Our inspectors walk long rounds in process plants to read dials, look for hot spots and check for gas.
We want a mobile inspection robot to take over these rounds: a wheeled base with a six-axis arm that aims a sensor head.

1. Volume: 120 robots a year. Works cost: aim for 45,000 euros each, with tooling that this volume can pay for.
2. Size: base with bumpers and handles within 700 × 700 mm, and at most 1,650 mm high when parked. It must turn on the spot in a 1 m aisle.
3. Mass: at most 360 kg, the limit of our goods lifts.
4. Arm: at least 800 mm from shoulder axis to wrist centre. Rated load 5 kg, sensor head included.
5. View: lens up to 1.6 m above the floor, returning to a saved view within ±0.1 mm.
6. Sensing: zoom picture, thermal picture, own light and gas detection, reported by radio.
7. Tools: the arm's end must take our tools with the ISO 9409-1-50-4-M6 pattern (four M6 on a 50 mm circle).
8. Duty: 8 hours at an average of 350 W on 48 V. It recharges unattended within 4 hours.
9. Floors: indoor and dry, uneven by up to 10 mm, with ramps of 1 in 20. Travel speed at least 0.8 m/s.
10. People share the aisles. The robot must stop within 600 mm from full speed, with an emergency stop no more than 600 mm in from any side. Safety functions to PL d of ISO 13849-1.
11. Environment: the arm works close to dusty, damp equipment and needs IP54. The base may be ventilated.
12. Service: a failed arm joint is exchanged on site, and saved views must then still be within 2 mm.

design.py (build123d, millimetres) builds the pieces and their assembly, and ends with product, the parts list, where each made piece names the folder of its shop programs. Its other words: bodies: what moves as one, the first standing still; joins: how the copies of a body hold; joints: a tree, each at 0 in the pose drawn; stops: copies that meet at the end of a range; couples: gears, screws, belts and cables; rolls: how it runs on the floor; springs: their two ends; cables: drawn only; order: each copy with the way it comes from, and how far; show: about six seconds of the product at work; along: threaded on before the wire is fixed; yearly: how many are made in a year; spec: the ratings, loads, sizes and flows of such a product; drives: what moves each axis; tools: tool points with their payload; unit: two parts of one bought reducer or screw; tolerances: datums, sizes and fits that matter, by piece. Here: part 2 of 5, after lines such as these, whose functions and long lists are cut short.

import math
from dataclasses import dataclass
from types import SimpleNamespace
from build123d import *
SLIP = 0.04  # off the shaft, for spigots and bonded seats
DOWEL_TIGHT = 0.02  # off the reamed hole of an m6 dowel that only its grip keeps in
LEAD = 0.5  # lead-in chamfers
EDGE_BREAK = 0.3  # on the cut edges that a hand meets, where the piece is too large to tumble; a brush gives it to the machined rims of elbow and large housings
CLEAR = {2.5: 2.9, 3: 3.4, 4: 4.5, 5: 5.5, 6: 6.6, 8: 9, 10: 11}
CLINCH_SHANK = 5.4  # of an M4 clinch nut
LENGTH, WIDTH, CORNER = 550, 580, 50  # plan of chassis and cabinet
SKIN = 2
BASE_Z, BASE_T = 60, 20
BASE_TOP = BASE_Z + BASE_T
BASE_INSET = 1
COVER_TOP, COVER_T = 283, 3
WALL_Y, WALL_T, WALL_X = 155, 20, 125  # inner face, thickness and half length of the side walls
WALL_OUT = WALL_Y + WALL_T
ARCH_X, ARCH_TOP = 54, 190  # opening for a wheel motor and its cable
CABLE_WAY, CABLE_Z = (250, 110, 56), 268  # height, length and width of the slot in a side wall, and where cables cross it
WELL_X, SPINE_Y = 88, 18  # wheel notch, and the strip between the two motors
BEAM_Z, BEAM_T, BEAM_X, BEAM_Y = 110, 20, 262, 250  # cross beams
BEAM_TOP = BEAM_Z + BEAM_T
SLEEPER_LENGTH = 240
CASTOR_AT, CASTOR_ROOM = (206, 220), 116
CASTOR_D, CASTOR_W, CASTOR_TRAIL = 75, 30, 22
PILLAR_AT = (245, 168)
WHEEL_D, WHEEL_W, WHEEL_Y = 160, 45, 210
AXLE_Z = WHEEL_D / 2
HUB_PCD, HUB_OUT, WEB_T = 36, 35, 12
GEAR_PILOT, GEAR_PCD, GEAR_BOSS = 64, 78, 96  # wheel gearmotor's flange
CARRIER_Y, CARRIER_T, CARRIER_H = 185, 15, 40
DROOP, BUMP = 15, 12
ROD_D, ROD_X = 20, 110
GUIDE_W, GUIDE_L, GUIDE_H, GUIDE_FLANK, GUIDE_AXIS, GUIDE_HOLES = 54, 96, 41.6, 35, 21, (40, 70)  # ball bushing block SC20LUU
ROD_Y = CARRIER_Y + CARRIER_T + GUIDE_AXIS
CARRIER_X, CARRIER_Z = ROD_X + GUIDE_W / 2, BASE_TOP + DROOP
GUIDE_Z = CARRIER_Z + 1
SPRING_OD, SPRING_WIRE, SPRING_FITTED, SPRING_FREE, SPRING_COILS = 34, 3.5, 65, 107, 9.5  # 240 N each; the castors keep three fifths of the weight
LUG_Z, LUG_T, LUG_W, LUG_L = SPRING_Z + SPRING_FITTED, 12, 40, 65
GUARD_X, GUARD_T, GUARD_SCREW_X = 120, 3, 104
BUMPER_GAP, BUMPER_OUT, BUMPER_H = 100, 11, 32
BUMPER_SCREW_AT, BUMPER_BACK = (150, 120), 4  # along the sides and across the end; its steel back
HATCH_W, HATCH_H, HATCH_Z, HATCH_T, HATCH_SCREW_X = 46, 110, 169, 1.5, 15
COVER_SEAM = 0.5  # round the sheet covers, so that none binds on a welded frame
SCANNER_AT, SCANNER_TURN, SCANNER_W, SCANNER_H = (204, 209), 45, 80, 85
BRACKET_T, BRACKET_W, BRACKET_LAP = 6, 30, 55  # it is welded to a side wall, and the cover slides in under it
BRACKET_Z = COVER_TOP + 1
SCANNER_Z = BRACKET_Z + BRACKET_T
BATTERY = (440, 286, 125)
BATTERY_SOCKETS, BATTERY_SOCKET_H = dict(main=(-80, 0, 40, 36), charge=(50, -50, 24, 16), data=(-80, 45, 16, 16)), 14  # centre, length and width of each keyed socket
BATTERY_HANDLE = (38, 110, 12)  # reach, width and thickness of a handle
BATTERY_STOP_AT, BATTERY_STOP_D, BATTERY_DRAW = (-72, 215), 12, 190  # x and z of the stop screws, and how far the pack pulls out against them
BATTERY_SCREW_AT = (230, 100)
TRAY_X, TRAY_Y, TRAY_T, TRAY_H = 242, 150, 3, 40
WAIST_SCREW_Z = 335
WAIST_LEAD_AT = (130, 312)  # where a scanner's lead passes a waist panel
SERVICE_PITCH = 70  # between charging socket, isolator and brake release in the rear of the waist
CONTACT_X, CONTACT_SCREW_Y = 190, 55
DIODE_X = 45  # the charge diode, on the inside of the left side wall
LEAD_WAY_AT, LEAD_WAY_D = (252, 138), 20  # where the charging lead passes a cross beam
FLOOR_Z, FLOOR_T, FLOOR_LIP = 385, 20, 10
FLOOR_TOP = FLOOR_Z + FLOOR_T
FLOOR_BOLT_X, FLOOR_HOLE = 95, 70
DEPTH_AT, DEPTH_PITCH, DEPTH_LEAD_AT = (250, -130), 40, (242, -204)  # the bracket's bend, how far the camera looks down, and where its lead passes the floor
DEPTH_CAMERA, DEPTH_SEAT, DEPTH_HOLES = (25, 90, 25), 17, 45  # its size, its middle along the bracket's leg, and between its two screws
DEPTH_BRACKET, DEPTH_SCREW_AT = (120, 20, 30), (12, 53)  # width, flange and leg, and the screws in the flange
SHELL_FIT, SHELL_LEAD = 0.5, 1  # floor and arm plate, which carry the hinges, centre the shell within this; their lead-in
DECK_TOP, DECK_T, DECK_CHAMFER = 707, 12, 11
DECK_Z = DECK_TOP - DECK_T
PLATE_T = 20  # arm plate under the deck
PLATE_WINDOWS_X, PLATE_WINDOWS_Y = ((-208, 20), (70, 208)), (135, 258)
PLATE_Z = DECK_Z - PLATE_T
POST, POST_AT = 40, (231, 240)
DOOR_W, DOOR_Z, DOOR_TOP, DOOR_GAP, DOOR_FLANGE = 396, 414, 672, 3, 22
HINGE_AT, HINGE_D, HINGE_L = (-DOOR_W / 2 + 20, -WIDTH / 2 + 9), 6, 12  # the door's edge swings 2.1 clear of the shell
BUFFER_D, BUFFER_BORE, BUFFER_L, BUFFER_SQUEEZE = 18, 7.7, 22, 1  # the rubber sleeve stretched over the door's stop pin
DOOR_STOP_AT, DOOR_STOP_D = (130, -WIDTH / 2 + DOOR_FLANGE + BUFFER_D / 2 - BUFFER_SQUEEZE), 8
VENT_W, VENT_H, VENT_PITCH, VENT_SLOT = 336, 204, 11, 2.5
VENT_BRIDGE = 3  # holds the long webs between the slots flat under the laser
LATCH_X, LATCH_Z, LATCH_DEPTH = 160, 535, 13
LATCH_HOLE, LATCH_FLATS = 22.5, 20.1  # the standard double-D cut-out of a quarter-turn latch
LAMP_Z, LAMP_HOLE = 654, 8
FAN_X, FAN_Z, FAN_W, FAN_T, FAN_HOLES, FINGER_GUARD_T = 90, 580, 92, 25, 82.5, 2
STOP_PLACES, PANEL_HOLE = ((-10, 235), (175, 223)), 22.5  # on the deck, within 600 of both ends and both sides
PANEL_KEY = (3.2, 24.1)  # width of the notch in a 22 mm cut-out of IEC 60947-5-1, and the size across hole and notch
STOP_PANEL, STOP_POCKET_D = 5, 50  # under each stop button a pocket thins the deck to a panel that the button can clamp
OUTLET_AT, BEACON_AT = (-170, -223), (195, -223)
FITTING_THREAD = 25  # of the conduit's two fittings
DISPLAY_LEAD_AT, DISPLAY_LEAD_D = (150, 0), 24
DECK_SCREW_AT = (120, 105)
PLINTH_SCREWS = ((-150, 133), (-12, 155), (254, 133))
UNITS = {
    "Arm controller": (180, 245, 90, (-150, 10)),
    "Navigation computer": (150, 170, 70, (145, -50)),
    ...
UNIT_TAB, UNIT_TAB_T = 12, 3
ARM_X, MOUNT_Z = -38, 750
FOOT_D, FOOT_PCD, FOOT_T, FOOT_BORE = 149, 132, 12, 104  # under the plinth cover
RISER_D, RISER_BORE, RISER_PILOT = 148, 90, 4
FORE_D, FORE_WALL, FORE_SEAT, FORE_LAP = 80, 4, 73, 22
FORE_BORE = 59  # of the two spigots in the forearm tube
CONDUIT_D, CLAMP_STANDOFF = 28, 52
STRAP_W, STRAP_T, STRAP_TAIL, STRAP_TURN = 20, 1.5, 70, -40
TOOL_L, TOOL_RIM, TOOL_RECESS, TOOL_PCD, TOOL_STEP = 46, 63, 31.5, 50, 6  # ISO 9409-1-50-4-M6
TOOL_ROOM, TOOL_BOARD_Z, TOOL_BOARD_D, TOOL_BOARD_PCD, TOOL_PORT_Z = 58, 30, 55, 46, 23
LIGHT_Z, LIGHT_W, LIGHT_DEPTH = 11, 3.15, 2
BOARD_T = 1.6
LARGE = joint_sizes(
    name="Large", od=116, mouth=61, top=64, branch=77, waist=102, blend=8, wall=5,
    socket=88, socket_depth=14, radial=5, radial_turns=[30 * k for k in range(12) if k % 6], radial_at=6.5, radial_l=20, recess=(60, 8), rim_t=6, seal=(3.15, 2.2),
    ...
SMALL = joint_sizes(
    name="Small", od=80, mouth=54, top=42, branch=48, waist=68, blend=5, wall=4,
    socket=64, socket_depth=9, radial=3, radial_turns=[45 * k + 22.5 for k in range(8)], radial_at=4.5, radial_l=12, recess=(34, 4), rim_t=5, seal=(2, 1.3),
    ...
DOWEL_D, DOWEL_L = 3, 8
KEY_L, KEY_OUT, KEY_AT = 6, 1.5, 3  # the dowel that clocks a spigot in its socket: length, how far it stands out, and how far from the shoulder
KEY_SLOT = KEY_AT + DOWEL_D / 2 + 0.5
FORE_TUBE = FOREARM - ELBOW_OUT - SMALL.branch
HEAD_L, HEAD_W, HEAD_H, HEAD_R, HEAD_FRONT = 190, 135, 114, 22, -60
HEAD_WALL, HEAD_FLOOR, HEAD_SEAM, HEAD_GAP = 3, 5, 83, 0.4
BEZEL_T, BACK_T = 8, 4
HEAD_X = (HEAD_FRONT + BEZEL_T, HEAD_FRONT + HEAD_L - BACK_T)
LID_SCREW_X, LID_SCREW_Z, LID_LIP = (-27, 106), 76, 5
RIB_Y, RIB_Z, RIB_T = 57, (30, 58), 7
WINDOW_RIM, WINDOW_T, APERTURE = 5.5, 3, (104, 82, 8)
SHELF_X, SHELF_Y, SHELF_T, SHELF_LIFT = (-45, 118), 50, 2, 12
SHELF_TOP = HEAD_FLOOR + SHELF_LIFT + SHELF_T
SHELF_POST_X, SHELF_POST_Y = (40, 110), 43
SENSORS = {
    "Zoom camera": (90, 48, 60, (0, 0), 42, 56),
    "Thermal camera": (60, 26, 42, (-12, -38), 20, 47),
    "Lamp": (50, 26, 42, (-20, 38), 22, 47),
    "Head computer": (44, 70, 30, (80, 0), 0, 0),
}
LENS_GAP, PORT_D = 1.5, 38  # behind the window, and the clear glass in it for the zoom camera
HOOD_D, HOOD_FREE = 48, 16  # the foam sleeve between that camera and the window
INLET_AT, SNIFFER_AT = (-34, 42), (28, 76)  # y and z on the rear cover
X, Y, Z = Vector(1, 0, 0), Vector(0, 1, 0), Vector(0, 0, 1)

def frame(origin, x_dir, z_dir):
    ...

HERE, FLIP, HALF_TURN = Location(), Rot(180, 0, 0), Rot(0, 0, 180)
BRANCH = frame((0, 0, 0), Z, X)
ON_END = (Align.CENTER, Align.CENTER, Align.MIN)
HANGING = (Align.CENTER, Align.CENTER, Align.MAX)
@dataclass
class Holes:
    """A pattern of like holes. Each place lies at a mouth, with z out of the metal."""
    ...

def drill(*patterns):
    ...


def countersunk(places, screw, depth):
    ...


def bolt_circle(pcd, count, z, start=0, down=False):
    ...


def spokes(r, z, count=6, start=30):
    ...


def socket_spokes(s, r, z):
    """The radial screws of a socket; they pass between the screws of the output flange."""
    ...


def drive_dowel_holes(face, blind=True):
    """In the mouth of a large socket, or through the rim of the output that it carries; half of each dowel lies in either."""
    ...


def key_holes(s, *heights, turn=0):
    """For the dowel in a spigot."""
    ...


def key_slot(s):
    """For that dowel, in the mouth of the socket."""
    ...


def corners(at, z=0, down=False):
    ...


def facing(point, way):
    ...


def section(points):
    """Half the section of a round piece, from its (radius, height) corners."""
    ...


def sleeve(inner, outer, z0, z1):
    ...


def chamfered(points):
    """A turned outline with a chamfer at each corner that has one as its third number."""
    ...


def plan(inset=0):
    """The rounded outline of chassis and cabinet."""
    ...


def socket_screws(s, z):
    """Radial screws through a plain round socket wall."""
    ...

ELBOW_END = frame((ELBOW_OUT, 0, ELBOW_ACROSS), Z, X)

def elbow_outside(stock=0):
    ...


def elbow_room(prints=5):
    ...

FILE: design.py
def forearm_spigot_holes(place, turn):
    """Six screws and one dowel, at that turn, hold a spigot in the forearm tube."""
    wall = (FORE_SEAT - FORE_BORE) / 2 + 1
    return dict(tube=Holes([place * p for p in spokes(FORE_SEAT / 2, 0)], 4, wall, "tap"), dowel=Holes([place * p for p in spokes(FORE_SEAT / 2, 0, 1, turn)], DOWEL_D - DOWEL_TIGHT, wall, "ream"))


def elbow_holes():
    return dict(radial=socket_screws(LARGE, LARGE.radial_at), drive=drive_dowel_holes(FLIP), **forearm_spigot_holes(ELBOW_END * Pos(0, 0, FORE_LAP / 2), 0))


def make_elbow():
    s, spigot = LARGE, (FORE_SEAT - SLIP) / 2
    with BuildPart() as elbow:
        add(elbow_outside())
        with Locations(ELBOW_END):
            Cylinder(spigot, FORE_LAP - LEAD, align=ON_END)
        with Locations(ELBOW_END * Pos(0, 0, FORE_LAP - LEAD)):
            Cone(spigot, spigot - LEAD, LEAD, align=ON_END)
        add(elbow_room(), mode=Mode.SUBTRACT)
        revolve(section([(0, 0), (s.socket / 2 + LEAD, 0), (s.socket / 2, LEAD), (s.socket / 2, s.socket_depth), (0, s.socket_depth)]), Axis.Z, mode=Mode.SUBTRACT)
        drill(*elbow_holes().values())
    return elbow.part


def forearm_tube_outline():
    r, bore, seat, lap = FORE_D / 2, FORE_D / 2 - FORE_WALL, FORE_SEAT / 2, FORE_LAP + 1
    return chamfered([(seat, 0, LEAD), (r, 0), (r, FORE_TUBE), (seat, FORE_TUBE, LEAD), (seat, FORE_TUBE - lap), (bore, FORE_TUBE - lap), (bore, lap), (seat, lap)])


def forearm_tube_holes():
    r, ends = FORE_D / 2, (FORE_LAP / 2, FORE_TUBE - FORE_LAP / 2)
    return dict(screw=countersunk([p for z in ends for p in spokes(r - 0.3, z)], 4, FORE_WALL + 0.5), dowel=Holes([p for z in ends for p in spokes(r, z, 1, 180)], DOWEL_D, FORE_WALL + 0.5, "ream"))


def make_forearm_tube():
    with BuildPart() as tube:
        revolve(section(forearm_tube_outline()), Axis.Z)
        drill(*forearm_tube_holes().values())
    return tube.part


def coupler_outline():
    s = SMALL
    spigot, seat, bore = (s.socket - SLIP) / 2, (FORE_SEAT - SLIP) / 2, s.socket / 2 - 7
    return chamfered([(FORE_BORE / 2, -FORE_LAP, LEAD), (seat, -FORE_LAP, LEAD), (seat, 0), (spigot, 0), (spigot, s.spigot, LEAD), (bore, s.spigot, LEAD), (bore, -4), (FORE_BORE / 2, -4)])


def coupler_holes():
    s = SMALL
    return dict(**forearm_spigot_holes(Pos(0, 0, -FORE_LAP / 2), 180), radial=Holes(socket_spokes(s, s.socket / 2, s.radial_at), s.radial, 8, "tap"), key=key_holes(s, KEY_AT, turn=180))


def make_coupler():
    with BuildPart() as coupler:
        revolve(section(coupler_outline()), Axis.Z)
        drill(*coupler_holes().values())
    return coupler.part


def tool_flange_outline():
    s, face, ledge = SMALL, TOOL_L - TOOL_STEP, TOOL_BOARD_PCD / 2 - 4
    return chamfered([(s.socket / 2, 0, LEAD), (s.r, 0, 0.3), (s.r, face, 1.5), (TOOL_RIM / 2, face), (TOOL_RIM / 2, TOOL_L, LEAD), (TOOL_RECESS / 2, TOOL_L, LEAD), (TOOL_RECESS / 2, face), (0, face),
                      (0, TOOL_BOARD_Z + 3), (ledge, TOOL_BOARD_Z + 3), (ledge, TOOL_BOARD_Z), (TOOL_ROOM / 2, TOOL_BOARD_Z), (TOOL_ROOM / 2, s.socket_depth), (s.socket / 2, s.socket_depth)])


def tool_flange_holes():
    s, wall = SMALL, SMALL.r - TOOL_ROOM / 2 + 1.5
    return dict(
        tool=Holes(bolt_circle(TOOL_PCD, 4, TOOL_L, 45), 6, 9, "tap", blind=True),
        pin=Holes(bolt_circle(TOOL_PCD, 1, TOOL_L), 6, 8, "ream", blind=True),
        board=Holes(bolt_circle(TOOL_BOARD_PCD, 2, TOOL_BOARD_Z, 90, down=True), 3, 6, "tap", blind=True),
        radial=socket_screws(s, s.radial_at),
        port=Holes(spokes(s.r, TOOL_PORT_Z, 4, 180)[:3], 10, wall, "tap", fine=1),
        light=Holes(spokes(s.r, LIGHT_Z + LIGHT_W / 2, 1, 90), 2.5, wall),
    )


def make_tool_flange():
    with BuildPart() as flange:
        revolve(section(tool_flange_outline()), Axis.Z)
        revolve(section(sleeve(SMALL.od - 2 * LIGHT_DEPTH, SMALL.od + 2, LIGHT_Z, LIGHT_Z + LIGHT_W)), Axis.Z, mode=Mode.SUBTRACT)
        extrude(key_slot(SMALL), KEY_SLOT, mode=Mode.SUBTRACT)
        drill(*tool_flange_holes().values())
    return flange.part


def tool_board_mounts():
    return bolt_circle(TOOL_BOARD_PCD, 2, BOARD_T, 90)


def make_tool_board():
    with BuildPart() as board:
        Cylinder(TOOL_BOARD_D / 2, BOARD_T, align=ON_END)
        drill(Holes(tool_board_mounts(), 3.2, BOARD_T))
    return board.part


def make_light_ring():
    with BuildPart() as ring:
        revolve(section(sleeve(SMALL.od - 2 * LIGHT_DEPTH, SMALL.od + 0.6, LIGHT_Z + 0.1, LIGHT_Z + LIGHT_W - 0.1)), Axis.Z)
    return ring.part


def make_tool_button():
    with BuildPart() as button:
        revolve(section([(0, -10), (5, -10), (5, 0), (8, 0), (8, 2), (6.5, 3.5), (0, 4)]), Axis.Z)
    return button.part


def make_tool_socket():
    with BuildPart() as socket:
        revolve(section([(0, -10), (5, -10), (5, 0), (7.5, 0), (7.5, 2), (4.5, 2), (4.5, 0.5), (3, 0.5), (3, 3), (0, 3)]), Axis.Z)
    return socket.part


def make_pipe_clamp(d):
    """A rubber-lined band with two screwed ears and an M8 boss along +x."""
    with BuildPart() as clamp:
        revolve(section([(d / 2, -11), (d / 2 + 4.5, -11), (d / 2 + 4.5, -6), (d / 2 + 3.5, -6), (d / 2 + 3.5, 6), (d / 2 + 4.5, 6), (d / 2 + 4.5, 11), (d / 2, 11)]), Axis.Z)
        with Locations(BRANCH * Pos(0, 0, d / 2 + 2)):
            Cylinder(7, 16, align=ON_END)
        with Locations(*[Rot(0, 0, turn) * Pos(d / 2 + 9, 0, 0) for turn in (-28, 28)]):
            Box(14, 5, 12)
            Cylinder(3.5, 11, rotation=(90, 0, 0))
        drill(clamp_boss(d))
    return clamp.part


def clamp_boss(d):
    return Holes([BRANCH * Pos(0, 0, d / 2 + 18)], 8, 12, "tap")


def holder_ring(d):
    """Where the conduit runs beside a clamp of that diameter."""
    return Pos(d / 2 + CLAMP_STANDOFF, 0, 0)


def make_conduit_holder():
    with BuildPart() as holder:
        revolve(section(sleeve(CONDUIT_D + 0.5, CONDUIT_D + 9, -10, 10)), Axis.Z)
        with Locations(BRANCH * Pos(0, 0, -CONDUIT_D / 2 - 2)):
            Cylinder(4, CLAMP_STANDOFF - CONDUIT_D / 2 - 10, align=HANGING)
            Cylinder(7, CLAMP_STANDOFF - CONDUIT_D / 2 - 20, align=HANGING)
        with Locations((0, -CONDUIT_D / 2 - 8, 0), (0, CONDUIT_D / 2 + 8, 0)):
            Box(5, 12, 12)
            Cylinder(3.5, 11, rotation=(0, 90, 0))
    return holder.part


# ================================================================ sensor head
def head_section(inset=0):
    with BuildSketch(mode=Mode.PRIVATE) as outline:
        with Locations((0, HEAD_H / 2)):
            RectangleRounded(HEAD_W - 2 * inset, HEAD_H - 2 * inset, HEAD_R - inset)
    return outline.sketch


def rib_ends(x, way):
    return [facing((x, j * RIB_Y, z), way) for j in (-1, 1) for z in RIB_Z]


def lid_screw_seats(y):
    return [facing((x, j * y, LID_SCREW_Z), (0, j, 0)) for j in (-1, 1) for x in LID_SCREW_X]


def shelf_posts(z):
    return [Pos(x, j * SHELF_POST_Y, z) for x in SHELF_POST_X for j in (-1, 1)]


def head_shell_section():
    with BuildSketch() as shell:
        add(head_section())
        with Locations((0, (HEAD_FLOOR + HEAD_H) / 2)):
            RectangleRounded(HEAD_W - 2 * HEAD_WALL, HEAD_H - HEAD_FLOOR, HEAD_R - HEAD_WALL, mode=Mode.SUBTRACT)
        with Locations((0, HEAD_SEAM)):
            Rectangle(2 * HEAD_W, HEAD_H, align=(Align.CENTER, Align.MIN), mode=Mode.SUBTRACT)
        reach = HEAD_W / 2 - 1 - RIB_Y + RIB_T / 2
        with Locations(*[(j * (HEAD_W / 2 - 1 - reach / 2), z) for j in (-1, 1) for z in RIB_Z]):
            RectangleRounded(reach, RIB_T, 1.5)
    return shell.sketch


def head_shell_holes():
    return dict(
        flange=Holes(bolt_circle(TOOL_PCD, 4, HEAD_FLOOR, 45), CLEAR[6], HEAD_FLOOR),
        pin=Holes(bolt_circle(TOOL_PCD, 1, HEAD_FLOOR), 6.1, HEAD_FLOOR),
        post=Holes(shelf_posts(HEAD_FLOOR), 4, HEAD_FLOOR, "tap"),
        end=Holes(rib_ends(HEAD_X[0], -X) + rib_ends(HEAD_X[1], X), 3, 9, "tap", blind=True),
        lid=Holes(lid_screw_seats(HEAD_W / 2), CLEAR[4], HEAD_WALL),
    )


def make_head_shell():
    with BuildPart() as shell:
        extrude(Plane.YZ.offset(HEAD_X[0]) * head_shell_section(), HEAD_X[1] - HEAD_X[0], dir=X)
        drill(*head_shell_holes().values())
    return shell.part


LID_LIP_Y = HEAD_W / 2 - HEAD_WALL - 0.1


def head_lid_section():
    with BuildSketch() as lid:
        add(head_section())
        add(head_section(HEAD_WALL), mode=Mode.SUBTRACT)
        with Locations((0, HEAD_SEAM + HEAD_GAP)):
            Rectangle(2 * HEAD_W, HEAD_H, align=(Align.CENTER, Align.MAX), mode=Mode.SUBTRACT)
        for j in (-1, 1):
            with Locations((j * (LID_LIP_Y - LID_LIP / 2), LID_SCREW_Z + 1)):
                Rectangle(LID_LIP, 16)
            with Locations((j * (LID_LIP_Y - LID_LIP / 2 + 0.5), HEAD_SEAM + HEAD_GAP + 2)):
                Rectangle(LID_LIP + 1, 4)
    return lid.sketch


def head_lid_holes():
    return Holes(lid_screw_seats(LID_LIP_Y), 4, LID_LIP, "tap")


LID_X = (HEAD_X[0] + 0.2, HEAD_X[1] - 0.2)


def make_head_lid():
    with BuildPart() as lid:
        extrude(Plane.YZ.offset(LID_X[0]) * head_lid_section(), LID_X[1] - LID_X[0], dir=X)
        drill(head_lid_holes())
    return lid.part


# Bezel, window and rear cover lie flat; z points out of the head and y up
FRONT_AT, BACK_AT = frame((HEAD_X[0], 0, 0), -Y, -X), frame((HEAD_X[1], 0, 0), Y, X)
WINDOW_AT = FRONT_AT * Pos(0, 0, BEZEL_T - WINDOW_T)


def end_screws(z):
    return [Pos(j * RIB_Y, y, z) for j in (-1, 1) for y in RIB_Z]


def bezel_holes():
    return countersunk(end_screws(BEZEL_T - WINDOW_T), 3, BEZEL_T - WINDOW_T)


def make_bezel():
    with BuildPart() as bezel:
        extrude(head_section(), BEZEL_T)
        chamfer(bezel.edges().group_by(Axis.Z)[-1], 1.5)
        extrude(Pos(0, 0, BEZEL_T) * head_section(WINDOW_RIM), -WINDOW_T, mode=Mode.SUBTRACT)
        with BuildSketch():
            with Locations((0, HEAD_H / 2)):
                RectangleRounded(*APERTURE)
        extrude(amount=BEZEL_T, mode=Mode.SUBTRACT)
        drill(bezel_holes())
    return bezel.part


def window_port(name, z=0):
    """Where a sensor looks through the window."""
    *_, centre, _, height = SENSORS[name]
    return Pos(-centre[1], height, z)


def make_window():
    # No light passes the smoked pane: lamp and germanium lens stand in holes of their own, and the zoom camera has a clear glass
    with BuildPart() as window:
        extrude(head_section(WINDOW_RIM + 0.3), WINDOW_T)
        drill(*(Holes([window_port(name, WINDOW_T)], SENSORS[name][4] + 0.6, WINDOW_T) for name in ("Thermal camera", "Lamp")))
        drill(Holes([window_port("Zoom camera", WINDOW_T)], PORT_D + 0.4, WINDOW_T))
    return window.part


def make_camera_glass():
    with BuildPart() as glass:
        Cylinder(PORT_D / 2, WINDOW_T, align=ON_END)
        chamfer(glass.edges().filter_by(GeomType.CIRCLE), 0.3)
    return glass.part


def make_lens_hood(name="Zoom camera", outside=HOOD_D):
    """It sits on a lens and is squeezed by a quarter between the sensor and the window, so that no stray light, dust or water gets in."""
    length, _, _, centre, lens, _ = SENSORS[name]
    with BuildPart() as hood:
        revolve(section(sleeve(lens, outside, HEAD_FRONT + WINDOW_T - centre[0] + length / 2, 0.3)), Axis.Z)
    return hood.part


def rear_cover_holes():
    return dict(screw=countersunk(end_screws(BACK_T), 3, BACK_T), inlet=Holes([Pos(*INLET_AT, BACK_T)], FITTING_THREAD, BACK_T, "tap"), sniffer=Holes([Pos(*SNIFFER_AT, BACK_T)], 16, BACK_T, "tap", fine=1.5))


def make_rear_cover():
    with BuildPart() as cover:
        extrude(head_section(), BACK_T)
        drill(*rear_cover_holes().values())
    return cover.part


def sensor_screws(name, z):
    length, *_, centre, _, _ = SENSORS[name]
    return [Pos(centre[0] + i * (length / 2 - 8), centre[1], z) * FLIP for i in (-1, 1)]


def make_shelf():
    with BuildPart() as shelf:
        with BuildSketch():
            with Locations((sum(SHELF_X) / 2, 0)):
                RectangleRounded(SHELF_X[1] - SHELF_X[0], 2 * SHELF_Y, 4)
        extrude(amount=SHELF_T)
        drill(Holes(shelf_posts(SHELF_T), CLEAR[4], SHELF_T), Holes([p for name in SENSORS for p in sensor_screws(name, 0)], CLEAR[3], SHELF_T))
    return shelf.part


def sensor_holes(name):
    return Holes(sensor_screws(name, SHELF_TOP), 3, 6, "tap")


def make_sensor(name):
    length, width, height, centre, lens, lens_z = SENSORS[name]
    with BuildPart() as sensor:
        with Locations((*centre, SHELF_TOP)):
            Box(length, width, height, align=ON_END)
        if lens:
            front = HEAD_FRONT + WINDOW_T + LENS_GAP if name == "Zoom camera" else HEAD_FRONT
            with Locations(facing((front, centre[1], lens_z), X)):
                Cylinder(lens / 2, centre[0] - front, align=ON_END)
        drill(sensor_holes(name))
    return sensor.part


def make_gas_sensor():
    with BuildPart() as sensor:
        revolve(section([(0, -18), (8, -18), (8, 0), (11, 0), (11, 5), (8, 5), (8, 11), (6, 13), (0, 13)]), Axis.Z)
    return sensor.part


FITTING_D, FITTING_L, FITTING_BORE, FITTING_HEX = 36, 32, 19, 9


def make_conduit_fitting():
    """It is screwed into the deck by its hexagon; the conduit's end snaps into its collar and stays there."""
    with BuildPart() as fitting:
        r, stud, socket = FITTING_D / 2, FITTING_THREAD / 2, CONDUIT_D / 2 + 0.3
        with BuildSketch():
            RegularPolygon(r, 6, major_radius=False)
        extrude(amount=FITTING_HEX)
        revolve(section([(0, -DECK_T), (stud, -DECK_T), (stud, 0), (r + 4, 0), (r + 4, 2), (r - 1, 2), (r - 1, 18), (r, 19), (r, FITTING_L), (0, FITTING_L)]), Axis.Z)
        drill(Holes([Pos(0, 0, FITTING_L)], FITTING_BORE, FITTING_L + DECK_T, counterbore=(2 * socket, FITTING_L - FITTING_HEX)))
    return fitting.part


def make_conduit_strap():
    """A hook-and-loop strap, pulled tight round the conduit; its free end stands out along +x."""
    with BuildPart() as strap:
        with BuildSketch(Plane.XZ):
            with Locations((STRAP_TAIL / 2, 0)):
                SlotOverall(STRAP_TAIL, STRAP_W)
        extrude(amount=STRAP_T / 2, both=True)
        Cylinder(CONDUIT_D / 2 + STRAP_T, STRAP_W)
        Cylinder(CONDUIT_D / 2, STRAP_W, mode=Mode.SUBTRACT)
    return strap.part


def make_conduit_elbow():
    with BuildPart() as fitting:
        Cylinder(FITTING_THREAD / 2, 10, align=HANGING)
        Cylinder(FITTING_D / 2 - 2, 22, align=ON_END)
        with Locations((0, 0, 22)):
            Sphere(FITTING_D / 2 - 1)
            Cylinder(FITTING_D / 2, FITTING_L, align=ON_END, rotation=(90, 0, 0))
            Cylinder(CONDUIT_D / 2 + 0.3, FITTING_L, align=ON_END, rotation=(90, 0, 0), mode=Mode.SUBTRACT)
            Cylinder(FITTING_BORE / 2, 32, align=HANGING, mode=Mode.SUBTRACT)
    return fitting.part


# ================================================================ chassis
SIDES = [HERE, HALF_TURN]
# Side walls and wheel carriers are drawn flat, with y up; these frames stand them on the chassis
WALLS_AT = [frame((0, WALL_OUT, 0), X, -Y), frame((0, -WALL_Y, 0), X, -Y)]
DIODE_ON_WALL = Pos(DIODE_X, WAIST_SCREW_Z) * FLIP


def drive_frame(j, y):
    """On the axle of side j, at y from the middle, with y up and z outward."""
    return frame((0, j * y, AXLE_Z), -X * j, Y * j)


def rod_places(z, down=False):
    """Two on the right side, then two on the left."""
    return [side * Pos(i * ROD_X, ROD_Y, z) * (FLIP if down else HERE) for side in SIDES for i in (-1, 1)]


def guard_screws(y):
    return [facing((i * GUARD_SCREW_X, y, BASE_Z + BASE_T / 2), Y) for i in (-1, 1)]


def bumper_screws(out):
    """Two in the end and one in each side, so far outside the plan."""
    z = BASE_Z + BASE_T / 2
    return [facing((LENGTH / 2 + out, j * BUMPER_SCREW_AT[1], z), X) for j in (-1, 1)] + [facing((BUMPER_SCREW_AT[0], j * (WIDTH / 2 + out), z), Y * j) for j in (-1, 1)]


def contact_screws(z):
    return [Pos(CONTACT_X, j * CONTACT_SCREW_Y, z) * FLIP for j in (-1, 1)]


GUARD_Y = WIDTH / 2 - BASE_INSET - GUARD_T


def base_plate_blank():
    with BuildSketch() as blank:
        add(plan(BASE_INSET))
        with Locations((CONTACT_X, 0)):
            Circle(LEAD_WAY_D / 2, mode=Mode.SUBTRACT)
        with Locations(*corners(CASTOR_AT)):
            Circle(CASTOR_ROOM / 2, mode=Mode.SUBTRACT)
        for side in SIDES:
            for half, y in ((ARCH_X, SPINE_Y), (WELL_X, WALL_OUT + 3), (GUARD_X + 0.5, GUARD_Y)):
                with Locations(side * Pos(0, y)):
                    Rectangle(2 * half, WIDTH, align=(Align.CENTER, Align.MIN), mode=Mode.SUBTRACT)
        fillet([v for v in blank.vertices() if abs(v.Y) < GUARD_Y - 1 and abs(v.X) < GUARD_X], 8)
    return blank.sketch


def base_plate_holes():
    return dict(
        rim=Holes([side * p for side in SIDES for p in guard_screws(GUARD_Y) + bumper_screws(-BASE_INSET)], 4, 10, "tap", blind=True),
        contact=Holes(contact_screws(BASE_Z), 5, 10, "tap", blind=True),
        rod=Holes(rod_places(BASE_TOP), ROD_D, BASE_T, "ream"),
    )


def make_base_plate():
    with BuildPart() as plate:
        extrude(Pos(0, 0, BASE_Z) * base_plate_blank(), BASE_T)
        chamfer(plate.edges().filter_by(Plane.XY), EDGE_BREAK)
        drill(*base_plate_holes().values())
    return plate.part


def side_wall_blank():
    with BuildSketch() as blank:
        with Locations((0, BASE_TOP)):
            Rectangle(2 * WALL_X, FLOOR_Z - BASE_TOP, align=(Align.CENTER, Align.MIN))
            RectangleRounded(2 * ARCH_X, 2 * (ARCH_TOP - BASE_TOP), 20, mode=Mode.SUBTRACT)
        with Locations((0, CABLE_WAY[0])):
            SlotOverall(*CABLE_WAY[1:], mode=Mode.SUBTRACT)
    return blank.sketch


def side_wall_holes():
    return dict(
        stop=Holes([Pos(*BATTERY_STOP_AT, WALL_T)], BATTERY_STOP_D, WALL_T, "tap"),
        floor=Holes([facing((i * FLOOR_BOLT_X, FLOOR_Z, WALL_T / 2), Y) for i in (-1, 1)], 10, 20, "tap", blind=True),
        panel=Holes([facing((i * WALL_X, WAIST_SCREW_Z, WALL_T / 2), X * i) for i in (-1, 1)], 5, 10, "tap", blind=True),
        diode=Holes([DIODE_ON_WALL * p for p in unit_tabs("Charge diode", 0)], 5, 8, "tap", blind=True),
    )


def make_side_wall():
    with BuildPart() as wall:
        extrude(side_wall_blank(), WALL_T)
        drill(*side_wall_holes().values())
    return wall.part


def make_wall_grommet():
    """A rubber lining for the cable way, flanged on one side."""
    with BuildPart() as grommet:
        for grow, reach in ((0.04, WALL_T), (1.6, -1)):
            with BuildSketch():
                SlotOverall(CABLE_WAY[1] + grow, CABLE_WAY[2] + grow)
                SlotOverall(CABLE_WAY[1] - 2, CABLE_WAY[2] - 2, mode=Mode.SUBTRACT)
            extrude(amount=reach)
    return grommet.part


def cross_beam_blank():
    with BuildSketch() as blank:
        with Locations((WALL_X, 0)):
            Rectangle(BEAM_X - WALL_X, 2 * BEAM_Y, align=(Align.MIN, Align.CENTER))
        fillet(blank.vertices().group_by(Axis.X)[-1], 25)
        with Locations(*[(0, j * (WALL_OUT + 3 + BEAM_Y / 2)) for j in (-1, 1)]):  # room for the wheel carriers
            RectangleRounded(2 * CARRIER_X + 8, BEAM_Y, 4, mode=Mode.SUBTRACT)
        with Locations((BEAM_X, LEAD_WAY_AT[1])):
            SlotCenterToCenter(2 * (BEAM_X - LEAD_WAY_AT[0]), LEAD_WAY_D, mode=Mode.SUBTRACT)
    return blank.sketch


def beam_places(at, z, down=False):
    return corners(at, z, down)[2:]


def cross_beam_holes():
    return dict(castor=Holes(beam_places(CASTOR_AT, BEAM_TOP), 12, BEAM_T, "tap"), pillar=Holes(beam_places(PILLAR_AT, BEAM_TOP), 6, BEAM_T, "tap"), battery=Holes(beam_places(BATTERY_SCREW_AT, BEAM_TOP), 8, BEAM_T, "tap"))


def make_cross_beam():
    with BuildPart() as beam:
        extrude(Pos(0, 0, BEAM_Z) * cross_beam_blank(), BEAM_T)
        drill(*cross_beam_holes().values())
    return beam.part


SLEEPER = BEAM_Z - BASE_TOP
SLEEPER_AT = Pos(BEAM_X - SLEEPER / 2 + 6, 0, BASE_TOP + SLEEPER / 2)


def make_sleeper():
    with BuildPart() as bar:
        Box(SLEEPER, SLEEPER_LENGTH, SLEEPER)
    return bar.part


def lug_holes():
    return Holes([Pos(0, ROD_Y - WALL_OUT, LUG_T)], CLEAR[8], LUG_T)


def make_spring_lug():
    with BuildPart() as lug:
        Box(LUG_W, LUG_L, LUG_T, align=(Align.CENTER, Align.MIN, Align.MIN))
        drill(lug_holes())
    return lug.part


def scanner_screws(z):
    return [Pos(*SCANNER_AT, z) * Rot(0, 0, SCANNER_TURN) * Pos(0, j * 25) * FLIP for j in (-1, 1)]


def scanner_bracket_blank():
    with BuildSketch() as blank:
        with Locations(SCANNER_AT):
            RectangleRounded(SCANNER_W, SCANNER_W, 4, rotation=SCANNER_TURN)
        with Locations((WALL_X - BRACKET_LAP, WALL_OUT)):
            Rectangle(SCANNER_AT[0] - WALL_X + BRACKET_LAP, BRACKET_W, align=(Align.MIN, Align.MIN))
    return blank.sketch


def scanner_bracket_holes():
    return countersunk(scanner_screws(BRACKET_Z), 5, BRACKET_T)


def make_scanner_bracket():
    with BuildPart() as bracket:
        extrude(Pos(0, 0, BRACKET_Z) * scanner_bracket_blank(), BRACKET_T)
        drill(scanner_bracket_holes())
    return bracket.part


def carrier_blank():
    """Its lower edge stops on the base plate, and its two horns under the spring lugs; the axle is the origin."""
    height = LUG_Z - BUMP - CARRIER_Z
    with BuildSketch() as blank:
        with Locations((0, CARRIER_Z - AXLE_Z)):
            Rectangle(2 * CARRIER_X, height, align=(Align.CENTER, Align.MIN))
            with Locations((0, CARRIER_H)):
                RectangleRounded(2 * ROD_X - GUIDE_W, 2 * height, 20, align=(Align.CENTER, Align.MIN), mode=Mode.SUBTRACT)
        Circle(GEAR_BOSS / 2)
        fillet([v for v in blank.vertices() if v.Y < CARRIER_H and abs(v.X) < GEAR_BOSS / 2], 10)
        fillet([v for v in blank.vertices() if abs(v.X) > CARRIER_X - 1 or v.Y > height], 2)
    return blank.sketch


def guide_places():
    """The middles of the two guide blocks on a carrier."""
    return [Pos(i * ROD_X, GUIDE_Z + GUIDE_L / 2 - AXLE_Z, CARRIER_T) for i in (-1, 1)]


def guide_screws(z):
    return corners((GUIDE_HOLES[0] / 2, GUIDE_HOLES[1] / 2), z)


def carrier_holes():
    return dict(
        gear=Holes(bolt_circle(GEAR_PCD, 4, CARRIER_T, 45), CLEAR[6], CARRIER_T),
        guide=Holes([guide * p for guide in guide_places() for p in guide_screws(0)], 5, CARRIER_T, "tap"),
    )


def make_wheel_carrier():
    with BuildPart() as carrier:
        extrude(carrier_blank(), CARRIER_T)
        chamfer(carrier.edges().filter_by(Plane.XY), EDGE_BREAK)
        drill(Holes([Pos(0, 0, CARRIER_T)], GEAR_PILOT, CARRIER_T), *carrier_holes().values())
    return carrier.part


def make_guide_block():
    with BuildPart() as block:
        Box(GUIDE_W, GUIDE_L, GUIDE_FLANK, align=ON_END)
        Box(GUIDE_HOLES[0] - 12, GUIDE_L, GUIDE_H, align=ON_END)
        drill(Holes([facing((0, GUIDE_L / 2, GUIDE_AXIS), Y)], ROD_D, GUIDE_L), Holes(guide_screws(GUIDE_FLANK), CLEAR[5], GUIDE_FLANK))
    return block.part


ROD_L = LUG_Z - BASE_Z


def rod_holes():
    return Holes([Pos(0, 0, ROD_L)], 8, 20, "tap")


def make_guide_rod():
    with BuildPart() as rod:
        r = (ROD_D - SLIP) / 2
        revolve(section(chamfered([(0, 0), (r, 0, 1), (r, ROD_L, 1), (0, ROD_L)])), Axis.Z)
        drill(rod_holes())
    return rod.part

def make_spring():
    with BuildPart() as spring:
        revolve(section(sleeve(SPRING_OD - 2 * SPRING_WIRE, SPRING_OD, 0, SPRING_FITTED)), Axis.Z)
    return spring.part


GEARMOTOR_L = CARRIER_Y - SPINE_Y - 7


def gearmotor_holes():
    return Holes(bolt_circle(GEAR_PCD, 4, 0, 45), 6, 10, "tap")


def make_gearmotor():
    with BuildPart() as case:
        pilot = (GEAR_PILOT - SLIP) / 2
        revolve(section(chamfered([(0, -60), (35, -60), (35, -10), (GEAR_BOSS / 2 - 2, -10), (GEAR_BOSS / 2 - 2, 0), (pilot, 0), (pilot, CARRIER_T, LEAD), (15.05, CARRIER_T), (15.05, -10), (0, -10)])), Axis.Z)
        with BuildSketch(Plane.XY.offset(-60)):
            RectangleRounded(60, 60, 8)
        extrude(amount=60 - GEARMOTOR_L)
        drill(gearmotor_holes())
    return case.part


def hub_holes():
    return Holes(bolt_circle(HUB_PCD, 4, HUB_OUT), 6, 12, "tap")


def make_gearmotor_output():
    with BuildPart() as output:
        revolve(section(chamfered([(0, -9.9), (15, -9.9), (15, CARRIER_T + 0.1), (25, CARRIER_T + 0.1), (25, HUB_OUT), (10 - SLIP / 2, HUB_OUT), (10 - SLIP / 2, HUB_OUT + 5, LEAD), (0, HUB_OUT + 5)])), Axis.Z)
        drill(hub_holes())
    return output.part


def make_drive_wheel():
    with BuildPart() as wheel:
        z0, r = WHEEL_Y - CARRIER_Y, WHEEL_D / 2
        revolve(section(chamfered([(10, HUB_OUT), (r - 22, HUB_OUT), (r - 20, z0), (r, z0, 3), (r, z0 + WHEEL_W, 3), (r - 20, z0 + WHEEL_W), (r - 22, HUB_OUT + WEB_T), (10, HUB_OUT + WEB_T)])), Axis.Z)
        drill(Holes(bolt_circle(HUB_PCD, 4, HUB_OUT + WEB_T), CLEAR[6], WEB_T))
    return wheel.part


CASTORS_AT = corners(CASTOR_AT)


def make_castor_head():
    with BuildPart() as head:
        revolve(section([(0, BEAM_Z - 18), (16, BEAM_Z - 18), (16, BEAM_Z - 15), (10, BEAM_Z - 15), (10, BEAM_Z - 8), (29, BEAM_Z - 8), (29, BEAM_Z), (6, BEAM_Z), (6, BEAM_Z + 18), (0, BEAM_Z + 18)]), Axis.Z)
    return head.part


def make_castor_fork():
    with BuildPart() as fork:
        revolve(section(sleeve(20.1, 62, BEAM_Z - 14.9, BEAM_Z - 8.1)), Axis.Z)
        for j in (-1, 1):
            with BuildSketch(Plane.XZ.offset(j * (CASTOR_W / 2 + 4.5))):
                Polygon((22, BEAM_Z - 14), (-22, BEAM_Z - 14), (CASTOR_TRAIL - 11, CASTOR_D / 2 - 9), (CASTOR_TRAIL + 11, CASTOR_D / 2 - 9), (CASTOR_TRAIL + 11, CASTOR_D / 2 + 9), align=None)
            extrude(amount=1.5, both=True)
        with Locations((CASTOR_TRAIL, 0, CASTOR_D / 2)):
            Cylinder(5, CASTOR_W + 16, rotation=(90, 0, 0))
    return fork.part


def make_castor_wheel():
    with BuildPart() as wheel:
        half, hub = CASTOR_W / 2, CASTOR_W / 2 + 2.9
        revolve(section(chamfered([(5.05, -hub), (11, -hub), (11, -half), (CASTOR_D / 2, -half, 3), (CASTOR_D / 2, half, 3), (11, half), (11, hub), (5.05, hub)])), Axis.Z)
    return wheel.part


def make_wheel_guard():
    with BuildPart() as guard:
        Box(2 * GUARD_X, BASE_T, GUARD_T, align=ON_END)
        drill(wheel_guard_holes())
    return guard.part


def wheel_guard_holes():
    return countersunk([Pos(i * GUARD_SCREW_X, 0, GUARD_T) for i in (-1, 1)], 4, GUARD_T)


def make_bumper():
    with BuildPart() as bumper:
        with BuildSketch(Plane.XY.offset(BASE_TOP - BUMPER_H)):
            add(plan(-BUMPER_OUT))
            add(plan(BASE_INSET), mode=Mode.SUBTRACT)
        extrude(amount=BUMPER_H)
        chamfer([e for z in (0, -1) for e in bumper.faces().sort_by(Axis.Z)[z].outer_wire().edges()], 5)
        split(bisect_by=Plane.YZ.offset(BUMPER_GAP / 2), keep=Keep.TOP)
        drill(Holes(bumper_screws(BUMPER_OUT), CLEAR[4], BUMPER_OUT + BASE_INSET, counterbore=(8.5, BUMPER_OUT + BASE_INSET - BUMPER_BACK)))
    return bumper.part


def make_charging_contacts():
    with BuildPart() as block:
        with Locations((CONTACT_X, 0, BASE_Z)):
            Box(70, 2 * CONTACT_SCREW_Y + 20, 8, align=HANGING)
        with Locations(*[(CONTACT_X, j * 24, BASE_Z) for j in (-1, 1)]):
            Box(60, 26, 24, align=HANGING)
        drill(Holes(contact_screws(BASE_Z - 8), CLEAR[5], 8))
    return block.part


def battery_screws(z):
    return corners(BATTERY_SCREW_AT, z)


def make_battery_tray():
    with BuildPart() as tray:
        with BuildSketch(Plane.YZ):
            with Locations((0, BEAM_TOP + TRAY_H)):
                RectangleRounded(2 * TRAY_Y + 2 * TRAY_T, 2 * TRAY_H, 2 * TRAY_T)
                RectangleRounded(2 * TRAY_Y, 2 * TRAY_H - 2 * TRAY_T, TRAY_T, mode=Mode.SUBTRACT)
                Rectangle(WIDTH, WIDTH, align=(Align.CENTER, Align.MIN), mode=Mode.SUBTRACT)
        extrude(amount=TRAY_X, both=True)
        drill(Holes(battery_screws(BEAM_TOP + TRAY_T), CLEAR[8], TRAY_T))
    return tray.part


BATTERY_Z = BEAM_TOP + TRAY_T
BATTERY_TOP = BATTERY_Z + BATTERY[2]


def make_battery():
    with BuildPart() as battery:
        with BuildSketch(Plane.XY.offset(BATTERY_Z)):
            RectangleRounded(*BATTERY[:2], 6)
        extrude(amount=BATTERY[2])
        with Locations((0, 0, BATTERY_Z)):
            Box(2 * BATTERY_SCREW_AT[0] + 24, 2 * BATTERY_SCREW_AT[1] + 40, 4, align=ON_END)
        for x, y, *size in BATTERY_SOCKETS.values():
            with Locations((x, y, BATTERY_TOP)):
                Box(*size, BATTERY_SOCKET_H, align=ON_END)
        reach, width, bar = BATTERY_HANDLE
        with BuildSketch(Plane.XY.offset(BATTERY_STOP_AT[1])):  # a handle at each end
            RectangleRounded(BATTERY[0] + 2 * reach, width, bar + 4)
            RectangleRounded(BATTERY[0] + 2 * (reach - bar), width - 2 * bar, 4, mode=Mode.SUBTRACT)
        extrude(amount=bar)
        with BuildSketch(Plane.XZ):  # on each side a rail that runs under a stop screw, and a lug that meets it
            with Locations((BATTERY_STOP_AT[0] + BATTERY_STOP_D / 2 + BATTERY_DRAW, BATTERY_STOP_AT[1] - BATTERY_STOP_D / 2 - 2)):
                Rectangle(BATTERY_DRAW + 40, bar, align=(Align.MAX, Align.MAX))
                with Locations((0, -bar)):
                    Rectangle(2 * bar, 3 * bar, align=(Align.MIN, Align.MIN))
        extrude(amount=TRAY_Y + 1, both=True)
        drill(Holes(battery_screws(BATTERY_Z + 4), CLEAR[8], 4))
    return battery.part


COVER_Z, SKIRT_Z = COVER_TOP - COVER_T, BASE_TOP + COVER_SEAM


def hatch_screws(y):
    return [facing((i * HATCH_SCREW_X, y, HATCH_Z), Y) for i in (-1, 1)]


def skirt_holes():
    return Holes([facing((HATCH_SCREW_X, j * WIDTH / 2, HATCH_Z), Y * j) for j in (-1, 1)], CLINCH_SHANK, SKIN)


def make_clinch_nut():
    with BuildPart() as nut:
        revolve(section([(2, -0.9), (CLINCH_SHANK / 2, -0.9), (CLINCH_SHANK / 2, 0), (3.95, 0), (3.95, 2), (2, 2)]), Axis.Z)
    return nut.part


def make_skirt():
    with BuildPart() as skirt:
        with BuildSketch(Plane.XY.offset(SKIRT_Z)):
            add(plan())
            add(plan(SKIN), mode=Mode.SUBTRACT)
        extrude(amount=COVER_Z - SKIRT_Z)
        split(bisect_by=Plane.YZ.offset(COVER_SEAM), keep=Keep.TOP)
        chamfer([*skirt.edges().group_by(Axis.Z)[0], *skirt.edges().filter_by(Axis.Z).group_by(Axis.X)[0]], EDGE_BREAK)  # the lower rim and the seams
        drill(skirt_holes())
    return skirt.part


def make_chassis_top():
    with BuildPart() as top:
        with BuildSketch(Plane.XY.offset(COVER_Z)):
            add(plan())
            RectangleRounded(2 * WALL_X + 2, 2 * WALL_OUT + 2, 1, mode=Mode.SUBTRACT)
            split(bisect_by=Plane.YZ.offset(COVER_SEAM), keep=Keep.TOP)
        extrude(amount=COVER_T)
        chamfer(top.edges().group_by(Axis.Z)[-1], EDGE_BREAK)
        drill(Holes(beam_places(PILLAR_AT, COVER_TOP), CLEAR[6], COVER_T))
    return top.part


def scanner_holes():
    return Holes(scanner_screws(SCANNER_Z), 5, 10, "tap")


def make_scanner():
    with BuildPart() as scanner:
        with BuildSketch(Plane.XY.offset(SCANNER_Z)):
            with Locations(SCANNER_AT):
                RectangleRounded(SCANNER_W, SCANNER_W, 4, rotation=SCANNER_TURN)
        extrude(amount=SCANNER_H / 2)
        with Locations((*SCANNER_AT, SCANNER_Z + SCANNER_H / 2)):
            Cone(SCANNER_W / 2 - 10, SCANNER_W / 2 - 3, SCANNER_H / 2, align=ON_END)
        drill(scanner_holes())
    return scanner.part


def make_hatch():
    with BuildPart() as hatch:
        with BuildSketch():
            RectangleRounded(HATCH_W, HATCH_H, 3)
        extrude(amount=HATCH_T)
        drill(Holes([Pos(i * HATCH_SCREW_X, 0, HATCH_T) for i in (-1, 1)], CLEAR[4], HATCH_T))
    return hatch.part


def waist_screws():
    return [Pos(j * (WALL_Y + WALL_T / 2), WAIST_SCREW_Z, SKIN) for j in (-1, 1)]


def service_places():
    """For charging socket, isolator and brake release."""
    return [Pos(k * SERVICE_PITCH, WAIST_SCREW_Z, SKIN) for k in (-1, 0, 1)]


def panel_cut_out():
    """For a 22 mm switch; the notch takes the lug that keeps it from turning."""
    with BuildSketch(mode=Mode.PRIVATE) as outline:
        Circle(PANEL_HOLE / 2)
        Rectangle(PANEL_KEY[0], PANEL_KEY[1] - PANEL_HOLE / 2, align=(Align.CENTER, Align.MIN))
    return outline.face()


def make_waist_panel():
    with BuildPart() as panel:
        with BuildSketch():
            with Locations((0, (COVER_TOP + FLOOR_Z) / 2)):
                RectangleRounded(2 * WALL_OUT, FLOOR_Z - COVER_TOP - 2, 2)
        extrude(amount=SKIN)
        drill(Holes(waist_screws(), CLEAR[5], SKIN), Holes([Pos(*WAIST_LEAD_AT, SKIN)], LEAD_WAY_D, SKIN))
    return panel.part


def make_service_panel():
    with BuildPart() as panel:
        add(make_waist_panel())
        extrude([p * panel_cut_out() for p in service_places()], SKIN, dir=-Z, mode=Mode.SUBTRACT)
    return panel.part


# ================================================================ cabinet
HINGES_AT = [Pos(*HINGE_AT, FLOOR_TOP), Pos(*HINGE_AT, PLATE_Z) * FLIP]


def floor_bolts(z):
    return corners((FLOOR_BOLT_X, WALL_Y + WALL_T / 2), z)


def unit_places(name):
    return [Pos(*centre, FLOOR_TOP) for centre in UNITS[name][3:]]


def unit_tabs(name, z):
    return [Pos(0, j * (UNITS[name][1] + UNIT_TAB) / 2, z) for j in (-1, 1)]


def unit_screws(z):
    return [place * tab for name in UNITS for place in unit_places(name) for tab in unit_tabs(name, z)]


def cabinet_floor_blank():
    with BuildSketch() as blank:
        add(plan())
        Circle(FLOOR_HOLE / 2, mode=Mode.SUBTRACT)
        with Locations(*[side * Pos(DEPTH_LEAD_AT) for side in SIDES]):
            Circle(LEAD_WAY_D / 2, mode=Mode.SUBTRACT)
    return blank.sketch


def cabinet_floor_holes():
    return dict(
        bolt=Holes(floor_bolts(FLOOR_TOP), CLEAR[10], FLOOR_T),
        unit=Holes(unit_screws(0), 5, 8, "tap", blind=True),
        hinge=Holes(HINGES_AT[:1], 5, 11, "tap", blind=True),
        stop=Holes([Pos(*DOOR_STOP_AT, FLOOR_TOP)], DOOR_STOP_D, 10, "ream", blind=True),
        camera=Holes([bracket * p for bracket in DEPTH_BRACKETS_AT for p in bracket_screws(0)], 5, 9, "tap", blind=True),
    )


def shell_seat():
    """The outline on which the shell is centred, by its flat sides; the rolled corners stand clear."""
    with BuildSketch(mode=Mode.PRIVATE) as outline:
        RectangleRounded(LENGTH - 2 * (SKIN + SHELL_FIT), WIDTH - 2 * (SKIN + SHELL_FIT), CORNER)
    return outline.sketch


def make_cabinet_floor():
    with BuildPart() as floor:
        extrude(Pos(0, 0, FLOOR_Z) * cabinet_floor_blank(), FLOOR_T)
        with BuildSketch(Plane.XY.offset(FLOOR_Z + FLOOR_LIP)):
            add(plan(-1))
            add(shell_seat(), mode=Mode.SUBTRACT)
        extrude(amount=FLOOR_T, mode=Mode.SUBTRACT)
        chamfer(floor.faces().sort_by(Axis.Z)[-1].outer_wire().edges(), SHELL_LEAD)
        chamfer(floor.faces().sort_by(Axis.Z)[0].outer_wire().edges(), EDGE_BREAK)
        drill(*cabinet_floor_holes().values())
    return floor.part


# A camera's bracket has its origin on the cabinet's floor, where its bend begins
DEPTH_BRACKETS_AT, DEPTH_BEND = [side * Pos(*DEPTH_AT, FLOOR_Z) for side in SIDES], 90 - DEPTH_PITCH
DEPTH_LEG = Pos(0, 0, -2 * SKIN) * Rot(0, -DEPTH_BEND, 0) * Pos(0, 0, SKIN)
DEPTH_ON_LEG = DEPTH_LEG * Pos(-DEPTH_SEAT, 0, 0) * FLIP


def bracket_screws(z):
    return [Pos(DEPTH_SCREW_AT[0], j * DEPTH_SCREW_AT[1], z) * FLIP for j in (-1, 1)]


def depth_camera_screws(z):
    return [Pos(0, j * DEPTH_HOLES / 2, z) * FLIP for j in (-1, 1)]


def make_camera_bracket():
    width, flange, leg = DEPTH_BRACKET
    with BuildPart() as bracket:
        with BuildSketch(Plane.YZ):
            Rectangle(width, SKIN, align=(Align.CENTER, Align.MAX))
        revolve(axis=Axis((0, 0, -2 * SKIN), -Y), revolution_arc=DEPTH_BEND)
        Box(flange, width, SKIN, align=(Align.MIN, Align.CENTER, Align.MAX))
        with Locations(DEPTH_LEG):
            Box(leg, width, SKIN, align=(Align.MAX, Align.CENTER, Align.MIN))
        drill(Holes(bracket_screws(-SKIN), CLEAR[5], SKIN), Holes([DEPTH_ON_LEG * p for p in depth_camera_screws(-SKIN)], CLEAR[3], SKIN))
    return bracket.part


def depth_camera_holes():
    return Holes(depth_camera_screws(0), 3, 5, "tap")


def make_depth_camera():
    with BuildPart() as camera:
        with BuildSketch():
            RectangleRounded(*DEPTH_CAMERA[:2], 10)
        extrude(amount=DEPTH_CAMERA[2])
        chamfer(camera.edges().group_by(Axis.Z)[-1], 1)
        drill(depth_camera_holes())
    return camera.part


POST_H = PLATE_Z - FLOOR_TOP


def post_holes():
    return Holes([Pos(0, 0, POST_H)], 10, 25, "tap", blind=True)


def make_post():
    with BuildPart() as post:
        Box(POST, POST, POST_H, align=ON_END)
        drill(post_holes())
    return post.part


def arm_plate_blank():
    with BuildSketch() as blank:
        add(shell_seat())
        with Locations(DISPLAY_LEAD_AT):
            Circle(16, mode=Mode.SUBTRACT)
        y0, y1 = PLATE_WINDOWS_Y
        for x0, x1 in PLATE_WINDOWS_X:
            with Locations(*[((x0 + x1) / 2, j * (y0 + y1) / 2) for j in (-1, 1)]):
                RectangleRounded(x1 - x0, y1 - y0, 10, mode=Mode.SUBTRACT)
    return blank.sketch


def arm_plate_holes():
    return dict(
        foot=Holes([Pos(ARM_X, 0) * p for p in bolt_circle(FOOT_PCD, 4, DECK_Z, 45)], 8, PLATE_T, "tap"),
        deck=Holes(corners(DECK_SCREW_AT, DECK_Z), 6, PLATE_T, "tap"),
        post=Holes(corners(POST_AT, DECK_Z), CLEAR[10], PLATE_T, counterbore=(18, 11)),
        hinge=Holes(HINGES_AT[1:], 5, 11, "tap", blind=True),
    )


def make_arm_plate():
    with BuildPart() as plate:
        extrude(Pos(0, 0, PLATE_Z) * arm_plate_blank(), PLATE_T)
        chamfer(plate.faces().sort_by(Axis.Z)[0].outer_wire().edges(), SHELL_LEAD)
        drill(Holes([Pos(ARM_X, 0, DECK_Z)], FOOT_BORE, PLATE_T), *arm_plate_holes().values())
    return plate.part


RISER_H = MOUNT_Z - DECK_Z


def riser_outline():
    pilot = (FOOT_BORE - 2 * SLIP) / 2
    return chamfered([(RISER_BORE / 2, -RISER_PILOT), (pilot, -RISER_PILOT, LEAD), (pilot, 0), (RISER_D / 2, 0, 1), (RISER_D / 2, RISER_H, 1), (pilot, RISER_H),
                      (pilot, RISER_H + RISER_PILOT, LEAD), (RISER_BORE / 2, RISER_H + RISER_PILOT)])


def riser_holes():
    return dict(bolt=Holes(bolt_circle(FOOT_PCD, 4, RISER_H, 45), CLEAR[8], RISER_H), dowel=Holes(bolt_circle(FOOT_PCD, 1, RISER_H), 6, 10, "ream", blind=True))


def make_riser():
    with BuildPart() as riser:
        revolve(section(riser_outline()), Axis.Z)
        drill(*riser_holes().values())
    return riser.part


SHELL_Z, SHELL_TOP = FLOOR_Z + FLOOR_LIP, DECK_Z - COVER_SEAM
FANS_AT = [frame((i * FAN_X, WIDTH / 2 - SKIN, FAN_Z), X, Y) for i in (-1, 1)]
FINGER_GUARDS_AT = [fan * Pos(0, 0, -FAN_T) * FLIP for fan in FANS_AT]
STOPS_AT = [Pos(*at, DECK_TOP) for at in STOP_PLACES]
LAMP_AT = facing((-LENGTH / 2, 0, LAMP_Z), -X)


def fan_screws(z):
    return corners((FAN_HOLES / 2, FAN_HOLES / 2), z)


def fan_grille():
    """Slots over one fan: height above its middle, and length."""
    return [(y, 2 * math.floor(math.sqrt((FAN_W / 2 - 3) ** 2 - y * y))) for y in range(-36, 37, 9)]


def cabinet_shell_holes():
    return [Holes([fan * p for fan in FANS_AT for p in fan_screws(SKIN)], CLEAR[4], SKIN), Holes([LAMP_AT], LAMP_HOLE, SKIN)]


def make_cabinet_shell():
    with BuildPart() as shell:
        with BuildSketch(Plane.XY.offset(SHELL_Z)):
            add(plan())
            add(plan(SKIN), mode=Mode.SUBTRACT)
        extrude(amount=SHELL_TOP - SHELL_Z)
        with BuildSketch(Plane.XZ.offset(WIDTH / 2)):
            with Locations((0, (DOOR_Z + DOOR_TOP) / 2)):
                RectangleRounded(DOOR_W + 2 * DOOR_GAP, DOOR_TOP - DOOR_Z + 2 * DOOR_GAP, 1)
        extrude(amount=-SKIN, mode=Mode.SUBTRACT)
        with BuildSketch(*[Plane(fan) for fan in FANS_AT]):
            for y, length in fan_grille():
                with Locations((0, y)):
                    SlotOverall(length, 5)
        extrude(amount=SKIN, mode=Mode.SUBTRACT)
        rims = shell.edges().group_by(Axis.Z)
        openings = [e for face in shell.faces().filter_by(Plane.XZ) for opening in face.inner_wires() for e in opening.edges()]
        chamfer([*rims[0], *rims[-1], *openings], EDGE_BREAK)
        drill(*cabinet_shell_holes())
    return shell.part


def plinth_screws(z):
    return [Pos(x, j * y, z) for x, y in PLINTH_SCREWS for j in (-1, 1)]


def deck_blank(inset=0):
    with BuildSketch() as blank:
        add(plan(inset))
        with Locations((ARM_X, 0)):
            Circle(RISER_D / 2 + 2, mode=Mode.SUBTRACT)
        with Locations(DISPLAY_LEAD_AT):
            Circle(DISPLAY_LEAD_D / 2, mode=Mode.SUBTRACT)
        with Locations(*STOP_PLACES):
            add(panel_cut_out(), mode=Mode.SUBTRACT)
    return blank.sketch


def deck_holes():
    return dict(
        screw=Holes(corners(DECK_SCREW_AT, DECK_TOP), CLEAR[6], DECK_T, counterbore=(11, 7)),
        plinth=Holes(plinth_screws(DECK_TOP), 4, DECK_T, "tap"),
        beacon=Holes([Pos(*BEACON_AT, DECK_TOP)], 22, DECK_T, "tap"),
        outlet=Holes([Pos(*OUTLET_AT, DECK_TOP)], FITTING_THREAD, DECK_T, "tap"),
    )


def make_deck():
    with BuildPart() as deck:
        extrude(Pos(0, 0, DECK_Z) * deck_blank(), DECK_T)
        chamfer(deck.faces().sort_by(Axis.Z)[-1].outer_wire().edges(), DECK_CHAMFER)
        chamfer(deck.faces().sort_by(Axis.Z)[0].outer_wire().edges(), EDGE_BREAK)
        drill(*deck_holes().values(), Holes([Pos(*at, DECK_Z) * FLIP for at in STOP_PLACES], STOP_POCKET_D, DECK_T - STOP_PANEL))
    return deck.part


def door_slots():
    """The ends (x, z) of each slanted slot; long ones are bridged, and the latch keeps a plain field."""
    slots, mid, step = [], (DOOR_Z + DOOR_TOP) / 2, VENT_PITCH * math.sqrt(2)
    count = int((VENT_W + VENT_H) / 2 / step) - 1
    for k in range(-count, count + 1):
        c = k * step  # the slot runs along x + z = c + mid
        x0, x1 = max(-VENT_W / 2, c - VENT_H / 2), min(VENT_W / 2, c + VENT_H / 2)
        if LATCH_Z - 70 < c + mid - (LATCH_X - 24) < LATCH_Z + 60:
            x1 = LATCH_X - 24
        pieces = math.ceil((x1 - x0) / 110)
        for n in range(pieces):
            a, b = x0 + (x1 - x0) * n / pieces + VENT_BRIDGE * (n > 0), x0 + (x1 - x0) * (n + 1) / pieces - VENT_BRIDGE * (n < pieces - 1)
            slots.append(((a, c + mid - a), (b, c + mid - b)))
    return slots


def door_hinge_holes():
    return Holes([Pos(*HINGE_AT, DOOR_TOP), Pos(*HINGE_AT, DOOR_Z) * FLIP], HINGE_D + 0.3, SKIN)


LATCH_AT = frame((LATCH_X, -WIDTH / 2, LATCH_Z), X, -Y)


def latch_cut_out():
    with BuildSketch(mode=Mode.PRIVATE) as outline:
        Circle(LATCH_HOLE / 2)
        Rectangle(LATCH_FLATS, LATCH_HOLE + 2, mode=Mode.INTERSECT)
    return outline.face()


def make_door():
    with BuildPart() as door:
        with BuildSketch(Plane.YZ):
            with Locations((-WIDTH / 2 + DOOR_FLANGE, (DOOR_Z + DOOR_TOP) / 2)):
                RectangleRounded(2 * DOOR_FLANGE, DOOR_TOP - DOOR_Z, 2 * SKIN)
                RectangleRounded(2 * DOOR_FLANGE - 2 * SKIN, DOOR_TOP - DOOR_Z - 2 * SKIN, SKIN, mode=Mode.SUBTRACT)
                Rectangle(WIDTH, WIDTH, align=(Align.MIN, Align.CENTER), mode=Mode.SUBTRACT)
        extrude(amount=DOOR_W / 2, both=True)
        slots = [Pos((a[0] + b[0]) / 2, (a[1] + b[1]) / 2) * Rot(0, 0, -45) * slot(math.dist(a, b), VENT_SLOT) for a, b in door_slots()]
        extrude([Plane.XZ.offset(WIDTH / 2) * s for s in slots], SKIN, dir=Y, mode=Mode.SUBTRACT)
        outside = door.faces().sort_by(Axis.Y)[0]
        chamfer([*outside.outer_wire().edges().filter_by(Axis.Z), *(e for vent in outside.inner_wires() for e in vent.edges())], EDGE_BREAK)
        extrude(LATCH_AT * latch_cut_out(), SKIN, dir=Y, mode=Mode.SUBTRACT)
        drill(door_hinge_holes())
    return door.part


def slot(length, width):
    with BuildSketch(mode=Mode.PRIVATE) as outline:
        SlotCenterToCenter(length, width)
    return outline.face()


def make_hinge_spacer():
    with BuildPart() as spacer:
        revolve(section(sleeve(HINGE_D + 0.2, 10, 0, DOOR_Z - FLOOR_TOP)), Axis.Z)
    return spacer.part


def make_door_buffer():
    """It presses the shut door outward, and so keeps the latch's cam on the shell."""
    with BuildPart() as buffer:
        revolve(section(chamfered([(BUFFER_BORE / 2, 0, LEAD), (BUFFER_D / 2, 0), (BUFFER_D / 2, BUFFER_L), (BUFFER_BORE / 2, BUFFER_L, LEAD)])), Axis.Z)
    return buffer.part


def make_latch_body():
    with BuildPart() as body:
        r = LATCH_HOLE / 2 - 0.1
        revolve(section([(5.05, -12), (r - 1, -12), (r + 0.5, -SKIN - 0.1), (r, -SKIN - 0.1), (r, 0), (14, 0), (13, 4), (5.05, 4)]), Axis.Z)
        with Locations(*[(i * (LATCH_FLATS / 2 + 1.9), 0, 0) for i in (-1, 1)]):
            Box(4, LATCH_HOLE, LATCH_DEPTH, align=HANGING, mode=Mode.SUBTRACT)
    return body.part
